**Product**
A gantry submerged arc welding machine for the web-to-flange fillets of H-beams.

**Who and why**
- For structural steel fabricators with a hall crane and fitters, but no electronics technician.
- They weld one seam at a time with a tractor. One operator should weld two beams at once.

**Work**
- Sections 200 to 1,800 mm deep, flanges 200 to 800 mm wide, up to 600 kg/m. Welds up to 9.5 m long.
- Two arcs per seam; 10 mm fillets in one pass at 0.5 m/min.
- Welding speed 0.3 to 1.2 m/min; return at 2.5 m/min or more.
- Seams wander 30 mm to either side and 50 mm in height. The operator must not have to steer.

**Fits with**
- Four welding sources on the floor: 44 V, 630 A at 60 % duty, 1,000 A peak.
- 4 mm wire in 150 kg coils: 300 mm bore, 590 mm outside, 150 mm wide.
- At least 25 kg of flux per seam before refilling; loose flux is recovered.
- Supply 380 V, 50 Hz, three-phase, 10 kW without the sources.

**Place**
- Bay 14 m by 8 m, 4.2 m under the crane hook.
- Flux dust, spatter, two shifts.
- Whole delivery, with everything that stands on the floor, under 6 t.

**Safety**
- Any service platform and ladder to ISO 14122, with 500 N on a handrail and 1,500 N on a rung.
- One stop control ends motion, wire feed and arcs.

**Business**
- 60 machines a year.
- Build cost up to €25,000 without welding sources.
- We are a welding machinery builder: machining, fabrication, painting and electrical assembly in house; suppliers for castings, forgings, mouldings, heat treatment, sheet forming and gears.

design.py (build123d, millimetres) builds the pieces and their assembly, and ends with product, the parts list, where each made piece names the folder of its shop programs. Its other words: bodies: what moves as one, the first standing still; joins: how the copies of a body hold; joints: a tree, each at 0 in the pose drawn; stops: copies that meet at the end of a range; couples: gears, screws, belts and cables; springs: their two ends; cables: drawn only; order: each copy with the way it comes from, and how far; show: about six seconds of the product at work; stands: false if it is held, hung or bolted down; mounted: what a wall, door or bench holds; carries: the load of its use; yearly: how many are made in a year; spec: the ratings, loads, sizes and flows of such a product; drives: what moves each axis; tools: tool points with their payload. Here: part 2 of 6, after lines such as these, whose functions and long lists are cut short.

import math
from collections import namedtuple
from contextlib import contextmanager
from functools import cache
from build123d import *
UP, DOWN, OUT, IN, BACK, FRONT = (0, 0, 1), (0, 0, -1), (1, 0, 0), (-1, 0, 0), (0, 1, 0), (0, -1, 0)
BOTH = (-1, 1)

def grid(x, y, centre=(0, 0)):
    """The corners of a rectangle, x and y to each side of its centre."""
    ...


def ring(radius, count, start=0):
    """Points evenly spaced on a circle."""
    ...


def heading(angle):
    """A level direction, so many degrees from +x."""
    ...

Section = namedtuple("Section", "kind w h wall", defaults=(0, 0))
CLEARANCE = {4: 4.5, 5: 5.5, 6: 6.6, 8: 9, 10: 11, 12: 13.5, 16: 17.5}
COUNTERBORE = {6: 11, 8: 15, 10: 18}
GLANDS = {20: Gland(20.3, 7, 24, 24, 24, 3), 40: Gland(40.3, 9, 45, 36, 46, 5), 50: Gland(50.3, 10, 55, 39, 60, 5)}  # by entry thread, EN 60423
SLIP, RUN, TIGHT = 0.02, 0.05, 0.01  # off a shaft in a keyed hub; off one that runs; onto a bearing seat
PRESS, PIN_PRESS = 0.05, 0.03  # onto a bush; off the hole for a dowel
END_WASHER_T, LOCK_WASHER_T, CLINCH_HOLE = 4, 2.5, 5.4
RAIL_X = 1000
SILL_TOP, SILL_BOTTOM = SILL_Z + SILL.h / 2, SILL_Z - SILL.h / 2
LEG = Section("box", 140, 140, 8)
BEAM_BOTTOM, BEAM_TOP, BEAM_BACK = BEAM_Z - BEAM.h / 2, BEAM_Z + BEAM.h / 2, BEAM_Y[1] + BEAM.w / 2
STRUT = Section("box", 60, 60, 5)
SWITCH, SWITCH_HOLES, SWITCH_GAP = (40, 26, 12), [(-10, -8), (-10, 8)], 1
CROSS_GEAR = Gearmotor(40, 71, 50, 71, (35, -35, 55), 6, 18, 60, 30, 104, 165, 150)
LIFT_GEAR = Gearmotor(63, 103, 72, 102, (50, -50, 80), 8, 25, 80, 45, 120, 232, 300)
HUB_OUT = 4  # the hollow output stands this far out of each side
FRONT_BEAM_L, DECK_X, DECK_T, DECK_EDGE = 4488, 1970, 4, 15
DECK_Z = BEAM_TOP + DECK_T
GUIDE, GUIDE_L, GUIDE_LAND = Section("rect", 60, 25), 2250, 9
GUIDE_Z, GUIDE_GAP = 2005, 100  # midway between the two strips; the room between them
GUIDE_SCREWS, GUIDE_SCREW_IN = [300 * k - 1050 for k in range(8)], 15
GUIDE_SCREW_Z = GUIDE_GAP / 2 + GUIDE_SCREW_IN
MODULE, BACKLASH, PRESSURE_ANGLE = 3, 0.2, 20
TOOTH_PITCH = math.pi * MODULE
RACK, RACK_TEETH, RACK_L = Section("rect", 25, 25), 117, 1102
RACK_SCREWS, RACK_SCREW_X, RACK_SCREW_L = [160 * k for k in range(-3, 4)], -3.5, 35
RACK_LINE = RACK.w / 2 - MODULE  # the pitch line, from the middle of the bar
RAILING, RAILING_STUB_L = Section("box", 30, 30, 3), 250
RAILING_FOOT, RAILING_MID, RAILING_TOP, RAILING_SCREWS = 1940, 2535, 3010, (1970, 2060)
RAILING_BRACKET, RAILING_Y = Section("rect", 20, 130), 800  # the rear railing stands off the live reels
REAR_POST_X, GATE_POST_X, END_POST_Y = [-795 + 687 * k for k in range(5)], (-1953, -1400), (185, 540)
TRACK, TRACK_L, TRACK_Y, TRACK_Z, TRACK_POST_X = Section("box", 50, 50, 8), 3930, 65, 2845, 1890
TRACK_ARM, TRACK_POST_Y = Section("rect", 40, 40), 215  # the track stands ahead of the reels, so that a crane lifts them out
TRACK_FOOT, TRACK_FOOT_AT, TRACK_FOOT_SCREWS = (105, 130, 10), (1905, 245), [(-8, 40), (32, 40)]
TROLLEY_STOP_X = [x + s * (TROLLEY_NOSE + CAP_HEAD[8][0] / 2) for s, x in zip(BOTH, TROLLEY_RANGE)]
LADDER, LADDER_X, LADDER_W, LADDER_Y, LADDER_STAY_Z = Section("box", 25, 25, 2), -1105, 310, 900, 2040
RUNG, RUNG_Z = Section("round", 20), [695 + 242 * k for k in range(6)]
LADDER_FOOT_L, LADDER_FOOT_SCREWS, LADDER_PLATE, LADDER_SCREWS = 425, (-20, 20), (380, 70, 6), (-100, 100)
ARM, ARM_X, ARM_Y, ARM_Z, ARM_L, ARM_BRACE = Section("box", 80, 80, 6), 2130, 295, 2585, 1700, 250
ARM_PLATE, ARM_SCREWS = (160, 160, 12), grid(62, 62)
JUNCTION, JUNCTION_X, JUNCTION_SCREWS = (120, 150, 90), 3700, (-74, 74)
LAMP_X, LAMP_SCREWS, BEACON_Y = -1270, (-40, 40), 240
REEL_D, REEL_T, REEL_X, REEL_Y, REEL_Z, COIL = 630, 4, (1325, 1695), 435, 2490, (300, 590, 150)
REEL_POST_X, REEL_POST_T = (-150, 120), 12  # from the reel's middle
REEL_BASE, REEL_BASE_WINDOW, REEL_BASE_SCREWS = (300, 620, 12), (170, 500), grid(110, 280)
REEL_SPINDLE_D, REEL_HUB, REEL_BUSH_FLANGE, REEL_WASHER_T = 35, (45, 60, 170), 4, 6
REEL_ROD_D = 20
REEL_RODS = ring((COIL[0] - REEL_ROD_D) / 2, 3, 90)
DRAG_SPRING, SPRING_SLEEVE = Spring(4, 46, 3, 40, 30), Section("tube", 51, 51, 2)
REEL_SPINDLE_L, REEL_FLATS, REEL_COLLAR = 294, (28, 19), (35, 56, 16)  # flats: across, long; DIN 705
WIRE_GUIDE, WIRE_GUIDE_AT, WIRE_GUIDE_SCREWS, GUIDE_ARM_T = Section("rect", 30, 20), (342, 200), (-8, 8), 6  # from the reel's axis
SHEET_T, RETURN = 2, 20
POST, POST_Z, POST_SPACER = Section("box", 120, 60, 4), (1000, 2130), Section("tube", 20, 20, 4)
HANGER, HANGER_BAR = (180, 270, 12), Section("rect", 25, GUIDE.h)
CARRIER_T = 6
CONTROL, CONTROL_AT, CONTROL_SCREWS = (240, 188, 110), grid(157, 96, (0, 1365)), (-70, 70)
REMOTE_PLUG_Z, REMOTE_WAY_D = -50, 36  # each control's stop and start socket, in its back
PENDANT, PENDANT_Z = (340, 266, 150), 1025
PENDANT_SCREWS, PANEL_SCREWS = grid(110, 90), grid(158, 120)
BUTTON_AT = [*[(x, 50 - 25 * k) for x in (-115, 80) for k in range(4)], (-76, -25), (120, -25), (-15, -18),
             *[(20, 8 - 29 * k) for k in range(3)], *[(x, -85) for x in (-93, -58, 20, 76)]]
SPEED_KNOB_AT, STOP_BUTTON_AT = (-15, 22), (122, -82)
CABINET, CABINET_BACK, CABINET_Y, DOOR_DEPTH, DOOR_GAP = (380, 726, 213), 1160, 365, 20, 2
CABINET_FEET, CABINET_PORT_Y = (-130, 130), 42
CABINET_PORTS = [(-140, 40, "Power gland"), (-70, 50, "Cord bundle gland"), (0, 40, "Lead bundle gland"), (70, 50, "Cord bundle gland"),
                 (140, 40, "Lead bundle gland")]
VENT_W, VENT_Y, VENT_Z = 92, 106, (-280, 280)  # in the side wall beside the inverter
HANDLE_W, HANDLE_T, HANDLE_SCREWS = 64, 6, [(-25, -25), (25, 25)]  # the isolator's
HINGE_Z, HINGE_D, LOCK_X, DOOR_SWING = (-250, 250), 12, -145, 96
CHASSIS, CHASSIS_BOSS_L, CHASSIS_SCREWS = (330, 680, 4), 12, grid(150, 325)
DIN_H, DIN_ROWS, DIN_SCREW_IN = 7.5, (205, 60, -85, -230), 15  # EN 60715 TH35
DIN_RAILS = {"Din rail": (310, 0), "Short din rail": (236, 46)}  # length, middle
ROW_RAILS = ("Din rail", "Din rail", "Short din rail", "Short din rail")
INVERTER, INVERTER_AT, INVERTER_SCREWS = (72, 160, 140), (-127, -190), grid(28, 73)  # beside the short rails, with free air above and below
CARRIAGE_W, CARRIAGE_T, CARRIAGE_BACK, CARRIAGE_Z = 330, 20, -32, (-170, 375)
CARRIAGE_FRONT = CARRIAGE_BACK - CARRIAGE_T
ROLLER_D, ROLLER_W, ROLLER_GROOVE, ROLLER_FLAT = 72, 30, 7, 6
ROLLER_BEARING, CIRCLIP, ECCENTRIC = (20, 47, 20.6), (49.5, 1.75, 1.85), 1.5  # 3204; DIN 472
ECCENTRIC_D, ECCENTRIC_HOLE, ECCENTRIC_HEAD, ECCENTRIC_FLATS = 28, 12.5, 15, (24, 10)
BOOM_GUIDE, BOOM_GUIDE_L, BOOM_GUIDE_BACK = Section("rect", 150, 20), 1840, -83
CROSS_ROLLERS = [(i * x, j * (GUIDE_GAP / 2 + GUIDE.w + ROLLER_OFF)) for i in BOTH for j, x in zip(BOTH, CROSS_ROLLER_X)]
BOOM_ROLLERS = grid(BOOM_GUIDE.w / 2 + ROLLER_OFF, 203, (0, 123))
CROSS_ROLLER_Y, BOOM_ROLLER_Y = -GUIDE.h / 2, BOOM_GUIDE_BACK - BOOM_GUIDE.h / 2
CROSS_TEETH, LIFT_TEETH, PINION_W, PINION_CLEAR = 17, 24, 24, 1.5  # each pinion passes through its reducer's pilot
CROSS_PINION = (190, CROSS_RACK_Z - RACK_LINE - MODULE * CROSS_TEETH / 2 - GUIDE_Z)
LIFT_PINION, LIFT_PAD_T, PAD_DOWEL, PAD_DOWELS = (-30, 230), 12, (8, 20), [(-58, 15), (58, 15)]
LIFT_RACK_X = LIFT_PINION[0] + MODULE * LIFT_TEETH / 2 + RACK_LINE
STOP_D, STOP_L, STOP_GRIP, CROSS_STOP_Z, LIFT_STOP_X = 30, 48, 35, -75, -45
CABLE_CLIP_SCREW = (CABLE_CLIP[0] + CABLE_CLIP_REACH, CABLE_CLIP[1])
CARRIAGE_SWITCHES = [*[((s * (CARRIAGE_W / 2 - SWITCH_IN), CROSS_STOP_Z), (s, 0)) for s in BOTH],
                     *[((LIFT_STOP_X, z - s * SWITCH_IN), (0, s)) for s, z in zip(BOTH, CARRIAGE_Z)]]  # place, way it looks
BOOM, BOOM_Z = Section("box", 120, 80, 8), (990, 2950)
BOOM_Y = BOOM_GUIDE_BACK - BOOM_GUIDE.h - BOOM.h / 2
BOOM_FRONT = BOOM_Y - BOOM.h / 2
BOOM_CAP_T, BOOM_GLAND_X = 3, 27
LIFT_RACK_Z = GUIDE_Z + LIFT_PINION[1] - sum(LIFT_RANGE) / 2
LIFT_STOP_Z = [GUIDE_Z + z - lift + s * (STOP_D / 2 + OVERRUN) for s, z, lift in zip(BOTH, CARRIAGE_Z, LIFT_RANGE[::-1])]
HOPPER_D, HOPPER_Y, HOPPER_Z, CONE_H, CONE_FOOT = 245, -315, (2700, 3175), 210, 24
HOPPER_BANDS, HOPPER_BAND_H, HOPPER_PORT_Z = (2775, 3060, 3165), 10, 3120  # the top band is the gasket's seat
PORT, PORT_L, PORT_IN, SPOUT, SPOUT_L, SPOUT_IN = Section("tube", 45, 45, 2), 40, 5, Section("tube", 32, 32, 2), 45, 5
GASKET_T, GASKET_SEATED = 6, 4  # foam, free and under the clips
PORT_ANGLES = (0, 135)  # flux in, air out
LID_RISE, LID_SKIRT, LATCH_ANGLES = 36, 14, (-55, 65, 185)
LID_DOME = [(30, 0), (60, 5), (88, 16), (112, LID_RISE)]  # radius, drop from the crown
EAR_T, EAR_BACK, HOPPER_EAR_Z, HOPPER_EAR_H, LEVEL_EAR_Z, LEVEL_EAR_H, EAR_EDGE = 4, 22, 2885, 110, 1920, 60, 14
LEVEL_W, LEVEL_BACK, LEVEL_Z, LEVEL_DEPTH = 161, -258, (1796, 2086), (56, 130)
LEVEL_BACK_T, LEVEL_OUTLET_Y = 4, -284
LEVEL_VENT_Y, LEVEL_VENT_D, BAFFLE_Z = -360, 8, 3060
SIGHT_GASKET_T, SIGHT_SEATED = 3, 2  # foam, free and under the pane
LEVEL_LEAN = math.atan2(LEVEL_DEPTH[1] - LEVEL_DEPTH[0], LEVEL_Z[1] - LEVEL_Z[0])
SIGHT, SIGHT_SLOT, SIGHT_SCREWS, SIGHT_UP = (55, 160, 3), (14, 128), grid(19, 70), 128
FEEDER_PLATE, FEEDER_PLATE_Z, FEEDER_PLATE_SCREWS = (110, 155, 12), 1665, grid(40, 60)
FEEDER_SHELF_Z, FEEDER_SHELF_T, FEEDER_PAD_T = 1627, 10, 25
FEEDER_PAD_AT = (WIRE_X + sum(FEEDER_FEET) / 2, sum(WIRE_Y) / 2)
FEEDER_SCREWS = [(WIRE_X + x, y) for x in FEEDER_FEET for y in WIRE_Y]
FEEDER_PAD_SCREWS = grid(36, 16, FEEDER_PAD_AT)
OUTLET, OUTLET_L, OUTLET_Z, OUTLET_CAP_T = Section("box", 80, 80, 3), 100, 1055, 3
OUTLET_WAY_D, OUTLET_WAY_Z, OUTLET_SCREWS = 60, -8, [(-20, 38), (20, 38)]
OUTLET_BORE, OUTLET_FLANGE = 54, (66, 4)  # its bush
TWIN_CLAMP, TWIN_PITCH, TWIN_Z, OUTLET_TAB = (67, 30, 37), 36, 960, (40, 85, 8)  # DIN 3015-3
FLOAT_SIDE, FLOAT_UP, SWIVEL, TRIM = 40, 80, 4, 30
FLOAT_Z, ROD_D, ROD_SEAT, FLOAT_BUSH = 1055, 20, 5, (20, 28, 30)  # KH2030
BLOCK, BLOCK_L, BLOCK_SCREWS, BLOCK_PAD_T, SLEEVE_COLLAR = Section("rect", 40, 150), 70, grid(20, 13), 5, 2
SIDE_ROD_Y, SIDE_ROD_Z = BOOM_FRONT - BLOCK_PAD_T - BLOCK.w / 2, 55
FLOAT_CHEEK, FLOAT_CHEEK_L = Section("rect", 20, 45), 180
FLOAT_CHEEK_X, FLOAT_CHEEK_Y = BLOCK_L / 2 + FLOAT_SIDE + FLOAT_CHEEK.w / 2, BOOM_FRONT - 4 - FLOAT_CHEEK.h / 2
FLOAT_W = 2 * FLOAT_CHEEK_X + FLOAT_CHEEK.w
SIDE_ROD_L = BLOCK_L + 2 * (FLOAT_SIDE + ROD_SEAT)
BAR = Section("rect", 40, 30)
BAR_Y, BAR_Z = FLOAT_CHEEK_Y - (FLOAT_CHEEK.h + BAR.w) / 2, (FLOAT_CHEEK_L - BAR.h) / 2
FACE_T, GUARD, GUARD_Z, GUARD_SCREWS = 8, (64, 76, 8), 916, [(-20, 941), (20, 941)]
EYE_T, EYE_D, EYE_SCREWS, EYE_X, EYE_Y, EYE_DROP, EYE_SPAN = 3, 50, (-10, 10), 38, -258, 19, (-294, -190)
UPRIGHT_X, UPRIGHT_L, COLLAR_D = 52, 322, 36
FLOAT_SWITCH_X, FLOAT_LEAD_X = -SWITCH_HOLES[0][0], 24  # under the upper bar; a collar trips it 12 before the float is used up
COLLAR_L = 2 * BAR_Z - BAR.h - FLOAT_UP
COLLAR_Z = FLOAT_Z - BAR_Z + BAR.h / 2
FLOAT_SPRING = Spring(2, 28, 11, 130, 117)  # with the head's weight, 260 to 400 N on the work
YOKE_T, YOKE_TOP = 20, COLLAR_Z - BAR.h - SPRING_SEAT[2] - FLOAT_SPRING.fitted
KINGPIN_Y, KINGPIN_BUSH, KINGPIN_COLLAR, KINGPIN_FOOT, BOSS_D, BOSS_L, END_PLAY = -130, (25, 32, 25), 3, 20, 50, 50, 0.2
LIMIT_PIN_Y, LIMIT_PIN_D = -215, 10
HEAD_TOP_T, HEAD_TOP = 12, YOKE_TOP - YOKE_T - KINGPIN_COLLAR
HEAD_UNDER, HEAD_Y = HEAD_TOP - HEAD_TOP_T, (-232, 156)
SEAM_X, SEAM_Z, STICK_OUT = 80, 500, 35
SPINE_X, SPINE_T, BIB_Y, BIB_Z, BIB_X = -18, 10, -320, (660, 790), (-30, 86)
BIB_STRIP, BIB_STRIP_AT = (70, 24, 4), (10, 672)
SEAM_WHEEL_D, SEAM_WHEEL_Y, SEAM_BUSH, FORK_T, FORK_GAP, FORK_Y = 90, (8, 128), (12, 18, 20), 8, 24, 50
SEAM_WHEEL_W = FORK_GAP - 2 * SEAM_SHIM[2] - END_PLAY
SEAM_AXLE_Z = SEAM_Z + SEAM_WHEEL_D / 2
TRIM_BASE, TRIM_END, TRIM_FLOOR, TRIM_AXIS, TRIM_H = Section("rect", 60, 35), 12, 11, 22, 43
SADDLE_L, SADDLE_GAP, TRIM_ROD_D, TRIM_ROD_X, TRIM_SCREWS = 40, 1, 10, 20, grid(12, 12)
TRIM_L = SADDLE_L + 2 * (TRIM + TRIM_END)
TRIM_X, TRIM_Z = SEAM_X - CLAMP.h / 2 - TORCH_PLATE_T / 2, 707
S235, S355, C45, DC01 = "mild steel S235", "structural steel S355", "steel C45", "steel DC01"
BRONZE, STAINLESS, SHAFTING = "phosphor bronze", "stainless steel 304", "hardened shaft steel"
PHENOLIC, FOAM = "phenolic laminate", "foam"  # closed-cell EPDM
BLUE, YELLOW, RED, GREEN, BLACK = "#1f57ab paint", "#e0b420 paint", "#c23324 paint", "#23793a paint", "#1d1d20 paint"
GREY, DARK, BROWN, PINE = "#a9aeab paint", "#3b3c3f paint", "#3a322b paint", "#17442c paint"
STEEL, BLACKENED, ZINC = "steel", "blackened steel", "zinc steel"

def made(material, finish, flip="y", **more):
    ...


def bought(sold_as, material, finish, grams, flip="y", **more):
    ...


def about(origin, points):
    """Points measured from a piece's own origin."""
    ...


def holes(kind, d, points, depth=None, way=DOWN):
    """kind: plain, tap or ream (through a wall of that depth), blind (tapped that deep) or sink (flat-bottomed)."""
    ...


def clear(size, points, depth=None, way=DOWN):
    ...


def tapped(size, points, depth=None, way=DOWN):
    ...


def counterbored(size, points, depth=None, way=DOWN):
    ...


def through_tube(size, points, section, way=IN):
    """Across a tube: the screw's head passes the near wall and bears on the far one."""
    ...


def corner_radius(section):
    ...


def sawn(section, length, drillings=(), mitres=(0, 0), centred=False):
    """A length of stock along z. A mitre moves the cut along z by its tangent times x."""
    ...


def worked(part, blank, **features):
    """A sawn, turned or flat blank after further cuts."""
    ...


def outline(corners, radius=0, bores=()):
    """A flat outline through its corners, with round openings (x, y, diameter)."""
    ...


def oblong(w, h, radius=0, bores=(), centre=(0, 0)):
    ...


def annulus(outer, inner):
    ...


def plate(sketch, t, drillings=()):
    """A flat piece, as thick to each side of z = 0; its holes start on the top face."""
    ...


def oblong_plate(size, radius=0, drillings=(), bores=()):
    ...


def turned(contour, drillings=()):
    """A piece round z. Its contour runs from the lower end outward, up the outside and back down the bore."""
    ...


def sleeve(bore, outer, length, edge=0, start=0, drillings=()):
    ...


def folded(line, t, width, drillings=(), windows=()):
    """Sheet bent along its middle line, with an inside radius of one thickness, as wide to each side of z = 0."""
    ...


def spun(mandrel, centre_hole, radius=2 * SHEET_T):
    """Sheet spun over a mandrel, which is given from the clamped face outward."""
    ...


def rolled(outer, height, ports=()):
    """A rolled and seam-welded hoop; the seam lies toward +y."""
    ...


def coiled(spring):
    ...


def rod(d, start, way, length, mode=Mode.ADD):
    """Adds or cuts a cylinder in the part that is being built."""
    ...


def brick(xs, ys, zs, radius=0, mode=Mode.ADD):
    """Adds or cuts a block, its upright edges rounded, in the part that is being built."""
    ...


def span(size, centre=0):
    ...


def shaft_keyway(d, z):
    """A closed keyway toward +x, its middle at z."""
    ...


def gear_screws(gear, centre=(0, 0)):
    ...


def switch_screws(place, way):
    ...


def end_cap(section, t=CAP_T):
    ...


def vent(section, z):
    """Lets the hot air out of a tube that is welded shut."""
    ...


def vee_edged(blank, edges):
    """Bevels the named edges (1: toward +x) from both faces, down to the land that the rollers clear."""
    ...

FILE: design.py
@made(C45, STEEL, "z")
def make_gear_rack():
    blank = sawn(RACK, RACK_L, counterbored(6, [(RACK_SCREW_X, RACK.h / 2, z) for z in RACK_SCREWS], RACK.h, FRONT), centred=True)
    flank, half = math.tan(math.radians(PRESSURE_ANGLE)), TOOTH_PITCH / 4 + BACKLASH / 2
    side = [(RACK_LINE + rise, half + rise * flank) for rise in (-1.25 * MODULE, 1.1 * MODULE)]
    with BuildPart() as rack:
        add(blank)
        with BuildSketch(mode=Mode.PRIVATE) as gap:
            add(outline([*side, *[(x, -z) for x, z in side[::-1]]]))
            fillet(gap.vertices().group_by(Axis.X)[0], 0.2 * MODULE)
        cutter = extrude(Plane.XZ * gap.sketch, RACK.h, both=True, mode=Mode.PRIVATE)
        with Locations(*[(0, 0, (k - RACK_TEETH / 2) * TOOTH_PITCH) for k in range(RACK_TEETH + 1)]):
            add(cutter, mode=Mode.SUBTRACT)
    return worked(rack.part, blank)


@made(C45, BLACKENED)
def make_stop_post():
    bore, sink = CLEARANCE[10] / 2, COUNTERBORE[10] / 2
    return turned([(bore, 0), (STOP_D / 2, 0, 0.5), (STOP_D / 2, STOP_L, 1), (sink, STOP_L), (sink, STOP_GRIP), (bore, STOP_GRIP)])


# ---------------------------------------------------------------- railing, trolley track, ladder and cable arm
END_RAIL_Y = (END_POST_Y[0] - RAILING.w / 2, RAILING_Y + RAILING.w)
LADDER_STAY_L = LADDER_Y - LADDER.w / 2 - BEAM_BACK - LADDER_PLATE[2]


@made(S235, BLUE)
def make_railing_bracket():
    length = RAILING_Y - BEAM_BACK
    return sawn(RAILING_BRACKET, length, holes("blind", 8, [(0, z - sum(RAILING_SCREWS) / 2, length) for z in RAILING_SCREWS], 18))


@made(S355, YELLOW)
def make_railing_stub():
    """The post's foot is solid, where it is bolted and bent most."""
    screws = [(RAILING.w / 2, 0, z - RAILING_FOOT) for z in RAILING_SCREWS]
    return sawn(Section("rect", RAILING.w, RAILING.h), RAILING_STUB_L, clear(8, screws, RAILING.w, IN))


@made(S355, YELLOW)
def make_railing_post():
    return sawn(RAILING, RAILING_TOP - RAILING.h / 2 - RAILING_FOOT - RAILING_STUB_L, vent(RAILING, 700))


@made(S235, YELLOW)
def make_rear_handrail():
    return sawn(RAILING, DECK_X - REAR_POST_X[0] + RAILING.w / 2)


@made(S235, YELLOW)
def make_gate_handrail():
    return sawn(RAILING, DECK_X + GATE_POST_X[1] + RAILING.w / 2)


@made(S235, YELLOW)
def make_end_handrail():
    return sawn(RAILING, END_RAIL_Y[1] - END_RAIL_Y[0], clear(8, [(0, RAILING.h / 2, BEACON_Y - END_RAIL_Y[0])], RAILING.h, FRONT))


def knee_rail(posts):
    return sawn(RAILING, posts[1] - posts[0] - RAILING.w, vent(RAILING, 40))


@made(S235, YELLOW)
def make_rear_knee_rail():
    return knee_rail(REAR_POST_X)


@made(S235, YELLOW)
def make_gate_knee_rail():
    return knee_rail(GATE_POST_X)


@made(S235, YELLOW)
def make_end_knee_rail():
    return knee_rail(END_POST_Y)


@made(S235, YELLOW, "z")
def make_track_foot():
    return oblong_plate(TRACK_FOOT, 6, clear(8, TRACK_FOOT_SCREWS))


@made(S235, YELLOW, "x")
def make_track_post():
    return sawn(TRACK, TRACK_Z + TRACK.h / 2 - DECK_Z - TRACK_FOOT[2])


@made(S235, YELLOW)
def make_track_arm():
    return sawn(TRACK_ARM, TRACK_POST_Y - TRACK_Y - TRACK.w, holes("blind", 8, [(0, 0, 0)], 20, UP))


@made(S235, YELLOW)
def make_trolley_track():
    seats = through_tube(8, [(-TRACK.w / 2, 0, s * TRACK_POST_X) for s in BOTH], TRACK, OUT)
    seats += tapped(8, [(TRACK.w / 2, 0, s * x) for s in BOTH for x in TROLLEY_STOP_X], TRACK.wall, IN)
    return sawn(TRACK, TRACK_L, seats, centred=True)


@made(S235, BLUE)
def make_ladder_foot():
    return sawn(STRUT, LADDER_FOOT_L, through_tube(8, [(0, -STRUT.h / 2, LEG.w / 2 + x) for x in LADDER_FOOT_SCREWS], STRUT, BACK))


@made(S235, BLUE)
def make_ladder_stile():
    return sawn(LADDER, BEAM_TOP - SILL_TOP - STRUT.h)


@made(S235, BLUE)
def make_ladder_rung():
    return sawn(RUNG, LADDER_W - LADDER.w, centred=True)


@made(S235, BLUE)
def make_ladder_stay():
    return sawn(LADDER, LADDER_STAY_L, vent(LADDER, 40))


@made(S235, BLUE)
def make_ladder_plate():
    return oblong_plate(LADDER_PLATE, 6, clear(8, [(x, 0) for x in LADDER_SCREWS]))


@made(S235, BLUE)
def make_arm_plate():
    return oblong_plate(ARM_PLATE, 8, clear(10, ARM_SCREWS), [(0, 0, 20)])


@made(S235, BLUE)
def make_arm_stub():
    return sawn(ARM, ARM_X - ARM.w / 2 - DECK_X - ARM_PLATE[2])


@made(S235, BLUE)
def make_arm_post():
    return sawn(ARM, ARM_Z - ARM.h / 2 - RAILING_FOOT)


@made(S235, BLUE)
def make_cable_arm():
    seats = [(0, ARM.h / 2, JUNCTION_X + x - ARM_X + ARM.w / 2) for x in JUNCTION_SCREWS]
    return sawn(ARM, ARM_L, tapped(6, seats, ARM.wall, FRONT))


@made(S235, BLUE)
def make_arm_brace():
    return sawn(STRUT, ARM_BRACE * math.sqrt(2), vent(STRUT, 80), mitres=(45, -45))


# ---------------------------------------------------------------- wire reels
@made(S235, YELLOW)
def make_reel_base():
    with BuildSketch() as frame:
        RectangleRounded(*REEL_BASE[:2], 8)
        RectangleRounded(*REEL_BASE_WINDOW, 20, mode=Mode.SUBTRACT)
    return plate(frame.sketch, REEL_BASE[2], clear(10, REEL_BASE_SCREWS))


@made(S235, YELLOW, "z")
def make_reel_post():
    """The spindle's flats drop into its open fork."""
    slot = REEL_FLATS[0] / 2 + 0.25
    half = [(70, DECK_Z + REEL_BASE[2] - REEL_Z), (38, 50), (24, 50), (slot, 30), (slot, -REEL_SPINDLE_D / 2)]
    return plate(outline(half + [(-x, z) for x, z in half[::-1]], 3), REEL_POST_T)


@made(S355, STEEL)
def make_reel_spindle():
    blank, (across, length) = sawn(Section("round", REEL_SPINDLE_D), REEL_SPINDLE_L, centred=True), REEL_FLATS
    with BuildPart() as spindle:
        add(blank)
        for x, z in grid(across, (REEL_SPINDLE_L - length) / 2):
            brick(span(across, x), span(REEL_SPINDLE_D), span(length, z), mode=Mode.SUBTRACT)
    return worked(spindle.part, blank)


@made(S235, YELLOW, "z")
def make_guide_arm():
    y, z = WIRE_GUIDE_AT
    corners = [(0, -135), (45, -135), (y + 19, z - 22), (y + 19, z + 12), (y - 22, z + 12), (0, -85)]
    return plate(outline(corners, 4), GUIDE_ARM_T, clear(6, [(y + dy, z) for dy in WIRE_GUIDE_SCREWS]))


@made(PHENOLIC, "#4a2c1c plastic")
def make_wire_guide():
    """Holds the conduit's mouth over the middle of the coil, insulated from the stand."""
    reach = REEL_POST_X[1] + REEL_POST_T / 2
    seats = holes("blind", 6, [(x, 0, 0) for x in WIRE_GUIDE_SCREWS], 22, UP) + tapped(12, [(0, WIRE_GUIDE.h / 2, reach)], WIRE_GUIDE.h, FRONT)
    return sawn(WIRE_GUIDE, reach + 20, seats)


@made(S235, YELLOW, "z")
def make_reel_flange():
    windows = [(x, y, 125) for x, y in ring(205, 6)]
    with BuildSketch() as disc:
        add(annulus(REEL_D, REEL_HUB[1] + 0.3))
        for x, y, d in windows:
            with Locations((x, y)):
                Circle(d / 2, mode=Mode.SUBTRACT)
    return plate(disc.sketch, REEL_T, clear(8, REEL_RODS))


@made(S235, YELLOW)
def make_reel_hub():
    seat, outer, length, deep = REEL_HUB[0] / 2, REEL_HUB[1] / 2, REEL_HUB[2], 32
    return turned([(seat, 0, 1), (outer, 0), (outer, length), (seat, length, 1), (seat, length - deep), (seat - 0.5, length - deep),
                   (seat - 0.5, deep), (seat, deep)])


@made(S235, YELLOW)
def make_reel_rod():
    ends = holes("blind", 8, [(0, 0, COIL[2])], 20) + holes("blind", 8, [(0, 0, 0)], 20, UP)
    return sawn(Section("round", REEL_ROD_D), COIL[2], ends)


@made("acetal (POM)", "white plastic")
def make_reel_bush():
    """Insulates the live wire from the stand."""
    bore, seat, flange = REEL_SPINDLE_D / 2 + 0.15, REEL_HUB[0] / 2 + 0.04, REEL_HUB[1] / 2
    return turned([(bore, -REEL_BUSH_FLANGE, 0.5), (flange, -REEL_BUSH_FLANGE), (flange, 0), (seat, 0), (seat, 30, 1), (bore, 30, 0.5)])


@made(S235, STEEL)
def make_spring_sleeve():
    """Covers the drag spring and locates the reel; the collar is set to it with a feeler gauge, whatever the stack measures."""
    return sawn(SPRING_SLEEVE, DRAG_SPRING.fitted - END_PLAY)


@made(S235, ZINC)
def make_drag_washer():
    return plate(annulus(REEL_HUB[1], REEL_SPINDLE_D + 0.5), REEL_WASHER_T)


@made("spring steel", BLACKENED)
def make_drag_spring():
    return coiled(DRAG_SPRING)


# ---------------------------------------------------------------- control post, operating box and cabinet
HANGER_SCREWS = grid(GUIDE_L / 2 + GUIDE_SCREWS[0], GUIDE_SCREW_Z)
HANGER_BAR_Z = GUIDE_GAP / 2 + GUIDE.w + HANGER_BAR.w / 2
HANGER_BAR_X = (HANGER_SCREWS[0][0], 0, HANGER_SCREWS[-1][0])
HANGER_BAR_SCREWS = [(x, HANGER_BAR_Z if x else -HANGER_BAR_Z) for x in HANGER_BAR_X]  # two above, one below through the post
PENDANT_PORT = (70, 60)  # height, and distance from the back


@made(S235, BLACK)
def make_post_hanger():
    return oblong_plate(HANGER, 8, clear(10, HANGER_SCREWS + HANGER_BAR_SCREWS))


@made(S235, BLACK)
def make_hanger_bar():
    """One lies on the upper guide and carries the post, the other closes under the lower guide."""
    return sawn(HANGER_BAR, HANGER[0], tapped(10, [(0, HANGER_BAR.h / 2, x) for x in HANGER_BAR_X], HANGER_BAR.h, FRONT), centred=True)


@made(S235, BLACK)
def make_control_post():
    z = GUIDE_Z - HANGER_BAR_Z - POST_Z[0]
    screw = clear(10, [(0, POST.h / 2, z)], POST.wall, FRONT) + holes("plain", POST_SPACER.w + 0.5, [(0, -POST.h / 2, z)], POST.wall, BACK)
    return sawn(POST, POST_Z[1] - POST_Z[0], screw)


@made(S235, STEEL)
def make_post_spacer():
    """Takes the screw's force through the hollow post to its rear wall."""
    return sawn(POST_SPACER, POST.h - POST.wall)


@made(S235, BLACK)
def make_control_carrier():
    half = [(160, -120), (160, 160), (265, 160), (265, 520)]
    screws = about((0, PENDANT_Z), [(x + dx, z) for x, z in CONTROL_AT for dx in CONTROL_SCREWS])
    ways = [(x, z + REMOTE_PLUG_Z - PENDANT_Z, REMOTE_WAY_D) for x, z in CONTROL_AT]
    return plate(outline(half + [(-x, z) for x, z in half[::-1]], 8, ways), CARRIER_T, clear(6, screws) + tapped(6, PENDANT_SCREWS))


def case_line(width, depth):
    """Back, sides and return flanges of a case that opens toward -y."""
    x, y = (width - SHEET_T) / 2, SHEET_T / 2 - depth
    half = [(x, -SHEET_T / 2), (x, y), (width / 2 - RETURN, y)]
    return [(-x, y) for x, y in half[::-1]] + half


@made(DC01, BLACK)
def make_operating_box():
    w, h, depth = PENDANT
    openings = clear(6, [(x, 0, z) for x, z in PENDANT_SCREWS], SHEET_T, FRONT)
    openings += holes("plain", CLINCH_HOLE, [(x, -depth, z) for x, z in PANEL_SCREWS], SHEET_T, BACK)
    for s in BOTH:
        openings += holes("plain", GLANDS[20].hole, [(s * w / 2, -PENDANT_PORT[1], PENDANT_PORT[0])], SHEET_T, (-s, 0, 0))
    return folded(case_line(w, depth), SHEET_T, h, openings)


@made(DC01, BLACK)
def make_operating_box_end():
    return oblong_plate((PENDANT[0], PENDANT[2], SHEET_T), 2 * SHEET_T)


@made(DC01, BLACK)
def make_operating_panel():
    openings = [(*at, 16.2) for at in BUTTON_AT] + [(*SPEED_KNOB_AT, 16.2), (*STOP_BUTTON_AT, 22.3)]  # IEC 60947-5-1 panel holes
    return oblong_plate((*PENDANT[:2], SHEET_T), 4, clear(4, PANEL_SCREWS), openings)


@made(DC01, DARK)
def make_cabinet_body():
    vents = [Plane(((SHEET_T - CABINET[0]) / 2, -VENT_Y, z), x_dir=BACK, z_dir=IN) * oblong(VENT_W, VENT_W, 2) for z in VENT_Z]
    return folded(case_line(CABINET[0], CABINET[2]), SHEET_T, CABINET[1], windows=vents)


def cabinet_end(openings):
    depth = CABINET[2] + DOOR_GAP + DOOR_DEPTH
    return plate(oblong(CABINET[0], depth, 2 * SHEET_T, openings, centre=(0, -depth / 2)), SHEET_T)


@made(DC01, DARK)
def make_cabinet_floor():
    return cabinet_end([(x, RAIL_X - CABINET_BACK, CLEARANCE[8]) for x in CABINET_FEET])


@made(DC01, DARK)
def make_cabinet_roof():
    return cabinet_end([(x, -CABINET_PORT_Y, GLANDS[size].hole) for x, size, _ in CABINET_PORTS])


@made(DC01, DARK)
def make_cabinet_door():
    x = (CABINET[0] - SHEET_T) / 2
    line = [(-x, DOOR_DEPTH), (-x, SHEET_T / 2), (x, SHEET_T / 2), (x, DOOR_DEPTH)]
    u, v = isolator_place()
    openings = holes("plain", 22.3, [(LOCK_X, 0, 0), (u, 0, v)], SHEET_T, BACK)
    openings += holes("plain", CLINCH_HOLE, [(u + du, 0, v + dv) for du, dv in HANDLE_SCREWS], SHEET_T, BACK)
    return folded(line, SHEET_T, CABINET[1] - 2 * DOOR_GAP, openings)


@made(S235, DARK)
def make_chassis_boss():
    return sawn(Section("round", 16), CHASSIS_BOSS_L, tapped(6, [(0, 0, CHASSIS_BOSS_L)], CHASSIS_BOSS_L))


def din_screws(row):
    length, middle = DIN_RAILS[ROW_RAILS[row]]
    return [(x, DIN_ROWS[row]) for x in span(length - 2 * DIN_SCREW_IN, middle)]


@made(S235, ZINC)
def make_chassis_plate():
    seats = [at for row in range(len(DIN_ROWS)) for at in din_screws(row)] + [(INVERTER_AT[0] + x, INVERTER_AT[1] + z) for x, z in INVERTER_SCREWS]
    return oblong_plate(CHASSIS, 5, clear(6, CHASSIS_SCREWS) + tapped(4, seats))


# ================================================================ carriages
@made(S235, BLACK, "z")
def make_carriage_plate():
    x, (low, high), ear = CARRIAGE_W / 2, CARRIAGE_Z, CROSS_PINION[0] + CROSS_GEAR.half
    ear_low, ear_high = CROSS_PINION[1] - CROSS_GEAR.half, CROSS_PINION[1] + CROSS_GEAR.top
    corners = [(-x, low), (x, low), (x, ear_low), (ear, ear_low), (ear, ear_high), (x, ear_high), (x, high), (-x, high)]
    sketch = outline(corners, 10, [(*CROSS_PINION, CROSS_GEAR.spigot), (*LIFT_PINION, LIFT_GEAR.spigot)])
    seats = tapped(12, CROSS_ROLLERS + BOOM_ROLLERS) + tapped(4, [p for switch in CARRIAGE_SWITCHES for p in switch_screws(*switch)])
    seats += tapped(CROSS_GEAR.screw, gear_screws(CROSS_GEAR, CROSS_PINION)) + tapped(LIFT_GEAR.screw, gear_screws(LIFT_GEAR, LIFT_PINION))
    seats += holes("ream", PAD_DOWEL[0] - PIN_PRESS, [(LIFT_PINION[0] + u, LIFT_PINION[1] + v) for u, v in PAD_DOWELS])
    return plate(sketch, CARRIAGE_T, seats + tapped(6, [CABLE_CLIP_SCREW]))


@made(S235, BLACK, "z")
def make_lift_pad():
    """Its bored pilot centres the reducer, and two dowels locate it on the carriage."""
    gear = LIFT_GEAR
    sketch = oblong(2 * gear.half, gear.half + gear.top, 12, [(0, 0, gear.spigot)], centre=(0, (gear.top - gear.half) / 2))
    return plate(sketch, LIFT_PAD_T, clear(gear.screw, gear_screws(gear)) + holes("ream", PAD_DOWEL[0] + SLIP, PAD_DOWELS))


@made(C45, STEEL)
def make_vee_roller():
    rim, root, half, flat = ROLLER_D / 2, ROLLER_D / 2 - ROLLER_GROOVE, ROLLER_W / 2, ROLLER_FLAT / 2
    seat, ledge, shoulder = (ROLLER_BEARING[1] - TIGHT) / 2, ROLLER_BEARING[2] / 2, 20.5  # N7 seat
    blank = turned([(shoulder, -half), (rim, -half, 1), (rim, half, 1), (seat, half, 0.5), (seat, -ledge), (shoulder, -ledge)])
    groove = [(rim, -flat - ROLLER_GROOVE), (root, -flat), (root, flat), (rim, flat + ROLLER_GROOVE)]
    with BuildPart() as roller:
        add(blank)
        revolve(Plane.XZ * outline(groove), Axis.Z, mode=Mode.SUBTRACT)
        rod(CIRCLIP[0], (0, 0, ledge), UP, CIRCLIP[2], Mode.SUBTRACT)
    return worked(roller.part, blank, groove=groove)


def eccentric(collar):
    """Turned by the flats on its collar, it takes up the play between roller and guide; its screw then locks it."""
    r, journal, top = ECCENTRIC_D / 2, (ROLLER_BEARING[0] + TIGHT) / 2, collar + ROLLER_BEARING[2] - 0.3
    across, high = ECCENTRIC_FLATS
    blank = turned([(0, 0), (r, 0), (r, collar, 0.5), (journal, collar), (journal, top, 0.5), (0, top)], holes("plain", ECCENTRIC_HOLE, [(-ECCENTRIC, 0, 0)], top, UP))
    with BuildPart() as bush:
        add(blank)
        for s in BOTH:
            brick(span(30), span(10, s * (across / 2 + 5)), (0, high), mode=Mode.SUBTRACT)
    return worked(bush.part, blank, flats=ECCENTRIC_FLATS)


@made(C45, BLACKENED)
def make_short_eccentric():
    """Its collar stands on the roller's free side, where a spanner reaches it from above or below the crossbeam."""
    return eccentric(ECCENTRIC_HEAD)


@made(C45, BLACKENED)
def make_long_eccentric():
    return eccentric(CARRIAGE_FRONT - BOOM_ROLLER_Y - ROLLER_BEARING[2] / 2)


@made(C45, BLACKENED)
def make_roller_spacer():
    return sleeve(ECCENTRIC_HOLE, ECCENTRIC_D, CROSS_ROLLER_Y - CARRIAGE_BACK - ROLLER_BEARING[2] / 2)

def tooth_gaps(teeth):
    """The involute gaps of a pinion; one lies on +x."""
    pitch_r, angle = MODULE * teeth / 2, math.radians(PRESSURE_ANGLE)
    base, root, tip = pitch_r * math.cos(angle), pitch_r - 1.25 * MODULE, pitch_r + 1.1 * MODULE

    def flank(r, side):
        roll = math.acos(min(base / r, 1))
        turn = (TOOTH_PITCH / 2 + BACKLASH) / (2 * pitch_r) + math.tan(roll) - roll - math.tan(angle) + angle
        return r * math.cos(turn), side * r * math.sin(turn)

    with BuildSketch() as gap:
        with BuildLine():
            for s in BOTH:
                ThreePointArc(flank(base, s), flank(pitch_r, s), flank(tip, s))
            Polyline(flank(base, -1), flank(root, -1), flank(root, 1), flank(base, 1))
            Polyline(flank(tip, -1), (tip + 1, 0), flank(tip, 1))
        make_face()
        fillet(gap.vertices().group_by(Axis.X)[0], 0.5 * MODULE)
    with BuildSketch() as gaps:
        with PolarLocations(0, teeth):
            add(gap.sketch)
    return gaps.sketch


def pinion_shaft(teeth, gear, to_gear):
    """A pinion cut on its shaft; to_gear runs from its free face to the middle of the reducer."""
    tip, neck, shank, hub = MODULE * (teeth + 2) / 2, gear.bore / 2 + 6, (gear.bore - SLIP) / 2, gear.width / 2 + HUB_OUT
    end = to_gear + hub - 0.5
    blank = turned([(0, 0), (tip, 0, 1), (tip, PINION_W, 1), (neck, PINION_W), (neck, to_gear - hub, 0.5), (shank, to_gear - hub),
                    (shank, end, 1), (0, end)], holes("blind", 8, [(0, 0, end)], 16))
    with BuildPart() as pinion:
        add(blank)
        extrude(tooth_gaps(teeth), PINION_W, dir=UP, mode=Mode.SUBTRACT)
        shaft_keyway(gear.bore, to_gear)
    return worked(pinion.part, blank, keyways=[(gear.bore, to_gear)], teeth=teeth)


CROSS_GEAR_Y, CROSS_PINION_Y = CARRIAGE_FRONT - CROSS_GEAR.width / 2, -PINION_CLEAR
LIFT_GEAR_Y, LIFT_PINION_Y = CARRIAGE_BACK + LIFT_PAD_T + LIFT_GEAR.width / 2, BOOM_GUIDE_BACK + PINION_CLEAR


@made(C45, STEEL)
def make_cross_pinion():
    return pinion_shaft(CROSS_TEETH, CROSS_GEAR, CROSS_PINION_Y - CROSS_GEAR_Y)


@made(C45, STEEL)
def make_lift_pinion():
    return pinion_shaft(LIFT_TEETH, LIFT_GEAR, LIFT_GEAR_Y - LIFT_PINION_Y)


@made(S235, ZINC)
def make_pinion_washer():
    return plate(annulus(34, CLEARANCE[8]), END_WASHER_T)


# ================================================================ booms
def ear_screws(height):
    return [s * (height / 2 - EAR_EDGE) for s in BOTH]


EAR_SCREW_Z = [z + dz for z, height in ((HOPPER_EAR_Z, HOPPER_EAR_H), (LEVEL_EAR_Z, LEVEL_EAR_H)) for dz in ear_screws(height)]


@made(S235, BLUE, "x")
def make_boom_tube():
    front = [(x, FLOAT_Z + z) for x, z in BLOCK_SCREWS] + [(x, FEEDER_PLATE_Z + z) for x, z in FEEDER_PLATE_SCREWS]
    flank = [(0, z) for z in EAR_SCREW_Z] + [(y, OUTLET_Z + z) for y, z in OUTLET_SCREWS]
    seats = tapped(8, [(x, -BOOM.h / 2, z - BOOM_Z[0]) for x, z in front], BOOM.wall, BACK)
    for s in BOTH:
        seats += tapped(8, [(s * BOOM.w / 2, y, z - BOOM_Z[0]) for y, z in flank], BOOM.wall, (-s, 0, 0))
        seats += holes("plain", OUTLET_WAY_D, [(s * BOOM.w / 2, 0, OUTLET_Z + OUTLET_WAY_Z - BOOM_Z[0])], corner_radius(BOOM), (-s, 0, 0))
    return sawn(BOOM, BOOM_Z[1] - BOOM_Z[0], seats)


@made(S235, BLUE)
def make_boom_cap():
    return oblong_plate((BOOM.w, BOOM.h, BOOM_CAP_T), corner_radius(BOOM), bores=[(s * BOOM_GLAND_X, 0, GLANDS[40].hole) for s in BOTH])


@made(S355, STEEL)
def make_boom_guide():
    """Its V edges are milled once it is welded to the boom and straightened."""
    foot, face = BOOM_Z[1] - BOOM_GUIDE_L, BOOM_GUIDE.h / 2
    seats = tapped(6, [(LIFT_RACK_X - RACK_SCREW_X, face, LIFT_RACK_Z + z - foot) for z in RACK_SCREWS], BOOM_GUIDE.h, FRONT)
    seats += tapped(10, [(LIFT_STOP_X, face, z - foot) for z in LIFT_STOP_Z], BOOM_GUIDE.h, FRONT)
    return vee_edged(sawn(BOOM_GUIDE, BOOM_GUIDE_L, seats), BOTH)


@made(S235, BLACK)
def make_cable_outlet():
    """The welding cables come down inside the boom and leave through this cowl."""
    way = holes("plain", OUTLET_FLANGE[0] + 2, [(OUTLET.w / 2, 0, OUTLET_WAY_Z)], OUTLET.wall, IN)
    return sawn(OUTLET, OUTLET_L, way + through_tube(8, [(-OUTLET.w / 2, y, z) for y, z in OUTLET_SCREWS], OUTLET, OUT), centred=True)


@made(S235, BLACK)
def make_outlet_cap():
    return end_cap(OUTLET, OUTLET_CAP_T)


@bought("snap-in cable bush for a 60 mm hole, bore 54, walls to 8 mm", "PA66", "black plastic", 11)
def make_outlet_bush():
    """Keeps the welding cables off the edge of the boom's wall."""
    bore, seat, flange, barb = OUTLET_BORE / 2, OUTLET_WAY_D / 2 - 0.1, OUTLET_FLANGE[0] / 2, BOOM.wall + 0.1
    with BuildPart() as bush:
        add(turned([(bore + 1, barb), (seat + 0.8, barb), (seat + 0.8, barb + 1.5), (seat, barb + 3.5), (bore + 1, barb + 3.5)]))
        brick(span(20), span(OUTLET_FLANGE[0]), (0, 2 * barb), mode=Mode.INTERSECT)  # two barbs, above and below, where the wall is flat
        add(turned([(bore, -OUTLET_FLANGE[1], 2.5), (flange, -OUTLET_FLANGE[1]), (flange, 0), (seat, 0), (seat, barb + 3.5), (bore, barb + 3.5, 1)]))
    return bush.part


@made(S235, BLACK, "z")
def make_outlet_tab():
    w, h, t = OUTLET_TAB
    return plate(oblong(w, h, 4, centre=(0, (h - TWIN_CLAMP[1]) / 2)), t, tapped(8, [(0, 0)]))


# ---------------------------------------------------------------- flux hopper and level box
HOPPER_BORE = HOPPER_D / 2 - SHEET_T
CONE_RIM, SCREEN_R = 15, 117
SCREEN_Z = HOPPER_Z[0] - CONE_RIM - (HOPPER_BORE - SCREEN_R) * (CONE_H - CONE_RIM) / (HOPPER_BORE - CONE_FOOT)


@made(DC01, YELLOW, "x")
def make_hopper_shell():
    ports = []
    for s in BOTH:
        x, y, _ = heading(s * (PORT_ANGLES[1] - PORT_ANGLES[0]) / 2 - 90)
        ports += holes("plain", PORT.w + 0.2, [(x * HOPPER_D / 2, y * HOPPER_D / 2, HOPPER_PORT_Z - HOPPER_Z[0])], PORT_IN, (-x, -y, 0))
    return rolled(HOPPER_D, HOPPER_Z[1] - HOPPER_Z[0], ports)


@made(DC01, YELLOW, "x")
def make_hopper_band():
    return rolled(HOPPER_D + 2 * SHEET_T + 0.2, HOPPER_BAND_H)


@made(DC01, YELLOW)
def make_hopper_cone():
    return spun([(CONE_FOOT, 0), (HOPPER_BORE, CONE_H - CONE_RIM), (HOPPER_BORE, CONE_H)], SPOUT.w + 0.2)


@made(DC01, YELLOW)
def make_hopper_lid():
    skirt = HOPPER_D / 2 + 5
    return spun([*LID_DOME, (skirt, LID_RISE), (skirt, LID_RISE + LID_SKIRT)], CLEARANCE[8])


@made(FOAM, "black rubber")
def make_lid_gasket():
    return plate(annulus(HOPPER_D + 2, HOPPER_D - 13), GASKET_T)


@made(S235, YELLOW)
def make_lid_knob():
    return turned([(0, 0), (20, 0), (20, 16), (17, 24), (9, 30), (0, 30)], holes("blind", 8, [(0, 0, 0)], 17, UP))


@made(S235, YELLOW)
def make_hopper_port():
    return sawn(PORT, PORT_L)


@made(S235, YELLOW)
def make_flux_spout():
    return sawn(SPOUT, SPOUT_L)


@made(STAINLESS, "stainless steel")
def make_slag_screen():
    with BuildSketch() as screen:
        Circle(SCREEN_R)
        for radius, count in ((40, 18), (85, 42)):
            with PolarLocations(radius, count):
                SlotOverall(36, 4, mode=Mode.SUBTRACT)
    return plate(screen.sketch, SHEET_T)


@made(STAINLESS, "stainless steel", "z")
def make_hopper_baffle():
    """Parts the two ports right up to the lid, so that the air turns under it and drops its flux; the screen lifts out by it."""
    foot = SCREEN_Z + SHEET_T
    edge, rim = BAFFLE_Z - foot, HOPPER_Z[1] - foot - 4
    crown = HOPPER_Z[1] + GASKET_SEATED + LID_RISE - foot - 1.5
    dome = [(r - 1, crown - drop) for r, drop in LID_DOME[::-1]]
    half = [(90, edge), (90, 0), (112, 0), (HOPPER_BORE - 1, 30), (HOPPER_BORE - 1, rim), (dome[0][0], rim), *dome, (8, crown), (8, crown - 8)]
    return plate(outline(half + [(-x, z) for x, z in half[::-1]]), SHEET_T)


def ear(reach, height):
    sketch = oblong(reach + EAR_BACK, height, 2, centre=((EAR_BACK - reach) / 2, 0))
    return plate(sketch, EAR_T, clear(8, [(0, z) for z in ear_screws(height)]))


@made(S235, YELLOW, "z")
def make_hopper_ear():
    return ear(BOOM_Y - HOPPER_Y - math.sqrt(HOPPER_D ** 2 - BOOM.w ** 2) / 2, HOPPER_EAR_H)


@made(S235, YELLOW, "z")
def make_level_box_ear():
    return ear(BOOM_Y - LEVEL_BACK - LEVEL_BACK_T, LEVEL_EAR_H)


LEVEL_H = LEVEL_Z[1] - LEVEL_Z[0]
LEVEL_LINE = [(0, LEVEL_H), (-LEVEL_DEPTH[1], LEVEL_H), (-LEVEL_DEPTH[0], 0), (0, 0)]
SIGHT_AT = (-LEVEL_DEPTH[0] - SIGHT_UP * math.sin(LEVEL_LEAN), SIGHT_UP * math.cos(LEVEL_LEAN))


@made(DC01, YELLOW, "z")
def make_level_box_front():
    front = Plane((*SIGHT_AT, 0), x_dir=UP, z_dir=(-math.cos(LEVEL_LEAN), -math.sin(LEVEL_LEAN), 0))
    openings = holes("plain", CLINCH_HOLE, [front.from_local_coords((x, y, SHEET_T / 2)) for x, y in SIGHT_SCREWS], SHEET_T, tuple(-front.z_dir))
    openings += holes("plain", SPOUT.w + 0.2, [(HOPPER_Y - LEVEL_BACK, LEVEL_H + SHEET_T / 2, 0)], SHEET_T, FRONT)
    openings += holes("plain", SPOUT.w + 0.2, [(LEVEL_OUTLET_Y - LEVEL_BACK, -SHEET_T / 2, 0)], SHEET_T, BACK)
    openings += holes("plain", LEVEL_VENT_D, [(LEVEL_VENT_Y - LEVEL_BACK, LEVEL_H + SHEET_T / 2, 0)], SHEET_T, FRONT)
    return folded(LEVEL_LINE, SHEET_T, LEVEL_W, openings, [front * oblong(*SIGHT_SLOT, 4)])


@made(DC01, YELLOW, "z")
def make_level_box_side():
    return plate(outline(LEVEL_LINE, 3), SHEET_T)


@made(S235, YELLOW, "z")
def make_level_box_back():
    return oblong_plate((LEVEL_W + 2 * SHEET_T, LEVEL_H + SHEET_T, LEVEL_BACK_T), 2)


def sight_ring(t):
    with BuildSketch() as frame:
        RectangleRounded(*SIGHT[:2], 8)
        RectangleRounded(*SIGHT_SLOT, 4, mode=Mode.SUBTRACT)
    return plate(frame.sketch, t, clear(4, SIGHT_SCREWS))


@made(FOAM, "black rubber")
def make_sight_gasket():
    return sight_ring(SIGHT_GASKET_T)


@made("acrylic", "clear")
def make_sight_pane():
    return oblong_plate(SIGHT, 8, clear(4, SIGHT_SCREWS))


@made("aluminium 5052-H32", "#f1efe4 paint")
def make_sight_frame():
    return sight_ring(SIGHT[2])


# ---------------------------------------------------------------- feeder bracket
FEEDER_PLATE_Y = BOOM_FRONT - FEEDER_PLATE[2]


@made(S235, BLACK, "z")
def make_feeder_plate():
    return oblong_plate(FEEDER_PLATE, 6, clear(8, FEEDER_PLATE_SCREWS))


@made(S235, BLACK, "z")
def make_feeder_shelf():
    corners = [(-28, FEEDER_PLATE_Y), (-28, -220), (30, -250), (30, -330), (62, -405), (168, -405), (168, -232), (52, FEEDER_PLATE_Y)]
    clear_of_heads = [(x, y, 32) for x, y in about(FEEDER_PAD_AT, FEEDER_SCREWS)]
    return plate(outline(about(FEEDER_PAD_AT, corners), 2, clear_of_heads), FEEDER_SHELF_T, clear(6, about(FEEDER_PAD_AT, FEEDER_PAD_SCREWS)))


@made(PHENOLIC, "#4a2c1c plastic", "z")
def make_feeder_insulator():
    """The feeders are live; the shelf's screws end in blind holes below them."""
    seats = clear(8, [(x, FEEDER_PAD_T / 2, y) for x, y in about(FEEDER_PAD_AT, FEEDER_SCREWS)], FEEDER_PAD_T, FRONT)
    seats += holes("blind", 6, [(x, -FEEDER_PAD_T / 2, y) for x, y in about(FEEDER_PAD_AT, FEEDER_PAD_SCREWS)], 17, BACK)
    return sawn(Section("rect", 100, FEEDER_PAD_T), 170, seats, centred=True)


# ================================================================ tracking heads
@made(S235, BLACK, "z")
def make_float_block():
    bores = holes("ream", FLOAT_BUSH[1], [(0, s * SIDE_ROD_Z, BLOCK_L / 2) for s in BOTH], BLOCK_L)
    return sawn(BLOCK, BLOCK_L, bores + counterbored(10, [(-BLOCK.w / 2, z, x) for x, z in BLOCK_SCREWS], BLOCK.w, OUT), centred=True)


@made(PHENOLIC, "#4a2c1c plastic", "z")
def make_head_insulator():
    """With the sleeves on the block's screws, it keeps welding current from the work out of the gantry's bearings."""
    seats = clear(8, [(-BLOCK_PAD_T / 2, z, x) for x, z in BLOCK_SCREWS], BLOCK_PAD_T, OUT)
    return sawn(BLOCK._replace(w=BLOCK_PAD_T), BLOCK_L, seats, centred=True)


def guide_rod(length, screw, drillings):
    r = ROD_D / 2  # shafting, sold ground to h6
    return turned([(0, 0), (r, 0, 0.4), (r, length, 0.4), (0, length)], holes("blind", screw, [(0, 0, 0)], 22, UP) + drillings)


@made(SHAFTING, STEEL)
def make_side_rod():
    return guide_rod(SIDE_ROD_L, 8, holes("blind", 8, [(0, 0, SIDE_ROD_L)], 22))


@made(SHAFTING, STEEL)
def make_upright_rod():
    return guide_rod(UPRIGHT_L, 10, holes("ream", 6 - PIN_PRESS, [(0, -ROD_D / 2, COLLAR_Z + COLLAR_L / 2 - YOKE_TOP + ROD_SEAT)], ROD_D, BACK))


@made(S235, YELLOW, "z")
def make_float_cheek():
    x, y = FLOAT_CHEEK.w / 2, FLOAT_CHEEK.h / 2
    rods = [(-x, SIDE_ROD_Y - FLOAT_CHEEK_Y, s * SIDE_ROD_Z) for s in BOTH]
    seats = clear(8, rods, FLOAT_CHEEK.w, OUT) + holes("sink", ROD_D, rods, ROD_SEAT, OUT)
    seats += holes("blind", 8, [(0, -y, s * BAR_Z) for s in BOTH], 16, BACK) + tapped(6, [(x, dy, 0) for dy in EYE_SCREWS], FLOAT_CHEEK.w, IN)
    return sawn(FLOAT_CHEEK, FLOAT_CHEEK_L, seats, centred=True)


@made(S235, YELLOW, "z")
def make_float_bar():
    bores = holes("ream", FLOAT_BUSH[1], [(0, BAR.h / 2, s * UPRIGHT_X) for s in BOTH], BAR.h, FRONT)
    bores += holes("blind", 4, [(y, -BAR.h / 2, 0) for _, y in SWITCH_HOLES], 10, BACK)
    bores += holes("plain", 12, [(0, BAR.h / 2, s * FLOAT_LEAD_X) for s in BOTH], BAR.h, FRONT)
    return sawn(BAR, FLOAT_W, bores + clear(8, [(-BAR.w / 2, 0, s * FLOAT_CHEEK_X) for s in BOTH], BAR.w, OUT), centred=True)


@made(S235, YELLOW, "z")
def make_face_plate():
    half = [(34, -130), (52, -102), (FLOAT_W / 2, -98), (FLOAT_W / 2, FLOAT_CHEEK_L / 2)]
    screws = clear(8, grid(FLOAT_CHEEK_X, BAR_Z)) + clear(6, about((0, FLOAT_Z), GUARD_SCREWS))
    return plate(outline(half + [(-x, z) for x, z in half[::-1]], 6), FACE_T, screws)


@made(S235, YELLOW, "z")
def make_spatter_guard():
    return oblong_plate(GUARD, 4, tapped(6, about((0, GUARD_Z), GUARD_SCREWS)))


def conduit_eye(side):
    """A wide eye that keeps the trailing conduit off the float, and leaves it room to find its own curve."""
    middle = sum(EYE_SPAN) / 2
    openings = clear(6, [(0, 0, side * (middle - FLOAT_CHEEK_Y - y)) for y in EYE_SCREWS], EYE_T, OUT)
    openings += holes("plain", EYE_D, [(EYE_X, EYE_T / 2 - EYE_DROP, side * (middle - EYE_Y))], EYE_T, FRONT)
    return folded([(EYE_T / 2, 12), (EYE_T / 2, -EYE_DROP), (80, -EYE_DROP)], EYE_T, EYE_SPAN[1] - EYE_SPAN[0], openings)


@made(S235, BLACK, "z")
def make_conduit_eye_left():
    return conduit_eye(-1)


@made(S235, BLACK, "z")
def make_conduit_eye_right():
    return conduit_eye(1)


@made(C45, BLACKENED)
def make_float_collar():
    return sleeve(ROD_D + RUN, COLLAR_D, COLLAR_L, 0.5, drillings=holes("ream", 6, [(0, -COLLAR_D / 2, COLLAR_L / 2)], COLLAR_D, BACK))


@made("spring steel", BLACKENED)
def make_float_spring():
    return coiled(FLOAT_SPRING)


@made(S235, YELLOW, "x")
def make_float_yoke():
    half = [(35, -260), (35, -270), (72, -270), (72, -235), (32, -235), (32, -97)]
    swing = LIMIT_PIN_D + 4 * (KINGPIN_Y - LIMIT_PIN_Y) * math.sin(math.radians(SWIVEL / 2))
    corners = about((0, KINGPIN_Y), half + [(-x, y) for x, y in half[::-1]])
    rods = [(s * UPRIGHT_X, BAR_Y - KINGPIN_Y) for s in BOTH]
    sketch = outline(corners, 3, [(0, 0, BOSS_D + 0.2), (0, LIMIT_PIN_Y - KINGPIN_Y, swing)])
    return plate(sketch, YOKE_T, clear(10, rods) + holes("sink", ROD_D, rods, ROD_SEAT))


@made(S235, YELLOW)
def make_swivel_boss():
    return sleeve(KINGPIN_BUSH[1], BOSS_D, BOSS_L, 0.5)


@made(S355, STEEL)
def make_kingpin():
    foot, journal, top = KINGPIN_FOOT / 2, (KINGPIN_BUSH[0] - RUN) / 2, KINGPIN_COLLAR + BOSS_L + END_PLAY
    return turned([(0, -HEAD_TOP_T), (foot, -HEAD_TOP_T, 1), (foot, 0), (22, 0), (22, KINGPIN_COLLAR), (journal, KINGPIN_COLLAR),
                   (journal, top, 1), (0, top)], holes("blind", 10, [(0, 0, top)], 24))


@made(BRONZE, "bronze")
def make_kingpin_washer():
    return plate(annulus(44, CLEARANCE[10]), END_WASHER_T)


@made(S235, YELLOW, "z")
def make_head_top():
    corners = [(BIB_X[0], HEAD_Y[0]), (22, HEAD_Y[0]), (22, FORK_Y - 6), (SEAM_X + 28, FORK_Y - 6), (SEAM_X + 28, HEAD_Y[1]), (BIB_X[0], HEAD_Y[1])]
    sketch = outline(about((0, KINGPIN_Y), corners), 6, [(0, 0, KINGPIN_FOOT + 0.2)])
    return plate(sketch, HEAD_TOP_T, holes("ream", LIMIT_PIN_D - PIN_PRESS, [(0, LIMIT_PIN_Y - KINGPIN_Y)]))


@made(S235, YELLOW, "z")
def make_head_spine():
    corners = [(BIB_Y, BIB_Z[0]), (-190, BIB_Z[0]), (-110, 770), (-20, 790), (-20, HEAD_UNDER), (HEAD_Y[0] + 10, HEAD_UNDER),
               (-250, BIB_Z[1]), (BIB_Y, BIB_Z[1])]
    knob_way = (BIB_Y + TRIM_AXIS - KINGPIN_Y, TRIM_Z - HEAD_UNDER, 28)
    return plate(outline(about((KINGPIN_Y, HEAD_UNDER), corners), 2, [knob_way]), SPINE_T)


@made(S235, YELLOW, "z")
def make_head_front():
    sketch = oblong(BIB_X[1] - BIB_X[0], BIB_Z[1] - BIB_Z[0], 5, centre=(sum(BIB_X) / 2 - TRIM_X, sum(BIB_Z) / 2 - TRIM_Z))
    return plate(sketch, SPINE_T, tapped(6, TRIM_SCREWS + about((TRIM_X, TRIM_Z), [BIB_STRIP_AT])))


@made(S235, YELLOW, "z")
def make_front_strip():
    return oblong_plate(BIB_STRIP, 3, clear(6, [(0, 0)]))


@made(S235, BLACK, "z")
def make_wheel_fork():
    near, far, top = SEAM_WHEEL_Y[0] - 20, SEAM_WHEEL_Y[1] + 22, HEAD_UNDER - SEAM_AXLE_Z
    corners = [(near, -15), (far, -15), (far, top), (FORK_Y, top), (FORK_Y, 80), (near, 18)]
    return plate(outline(corners, 4), FORK_T, holes("ream", SEAM_BUSH[0], [(y, 0) for y in SEAM_WHEEL_Y]))


@made(C45, BLACKENED)
def make_seam_wheel():
    """Its 90 degree rim runs in the corner between web and flange, clear of the tack welds."""
    half, rim = SEAM_WHEEL_W / 2, SEAM_WHEEL_D / 2
    side = [(SEAM_BUSH[1] / 2, half, 0.5), (rim - half + 3, half), (rim, 3)]
    return turned([(r, -z, *edge) for r, z, *edge in side] + side[::-1])


@made(S235, YELLOW, "x")
def make_trim_base():
    """Lies along z; the saddle runs in the gap between its two ends."""
    floor, axis = TRIM_FLOOR - TRIM_BASE.h / 2, TRIM_AXIS - TRIM_BASE.h / 2
    seats = counterbored(6, [(x, floor, z) for x, z in TRIM_SCREWS], TRIM_FLOOR, FRONT)
    for s in BOTH:
        seats += holes("ream", TRIM_ROD_D - PIN_PRESS, [(x * TRIM_ROD_X, axis, s * TRIM_L / 2) for x in BOTH], TRIM_END, (0, 0, -s))
        seats += holes("plain", 10.2, [(0, axis, s * TRIM_L / 2)], TRIM_END, (0, 0, -s))
    blank = sawn(TRIM_BASE, TRIM_L, seats, centred=True)
    with BuildPart() as base:
        add(blank)
        brick(span(TRIM_BASE.w), (floor, TRIM_BASE.h), span(TRIM_L - 2 * TRIM_END), mode=Mode.SUBTRACT)
    return worked(base.part, blank)


SADDLE = Section("rect", TRIM_BASE.w, TRIM_H - TRIM_FLOOR - SADDLE_GAP)
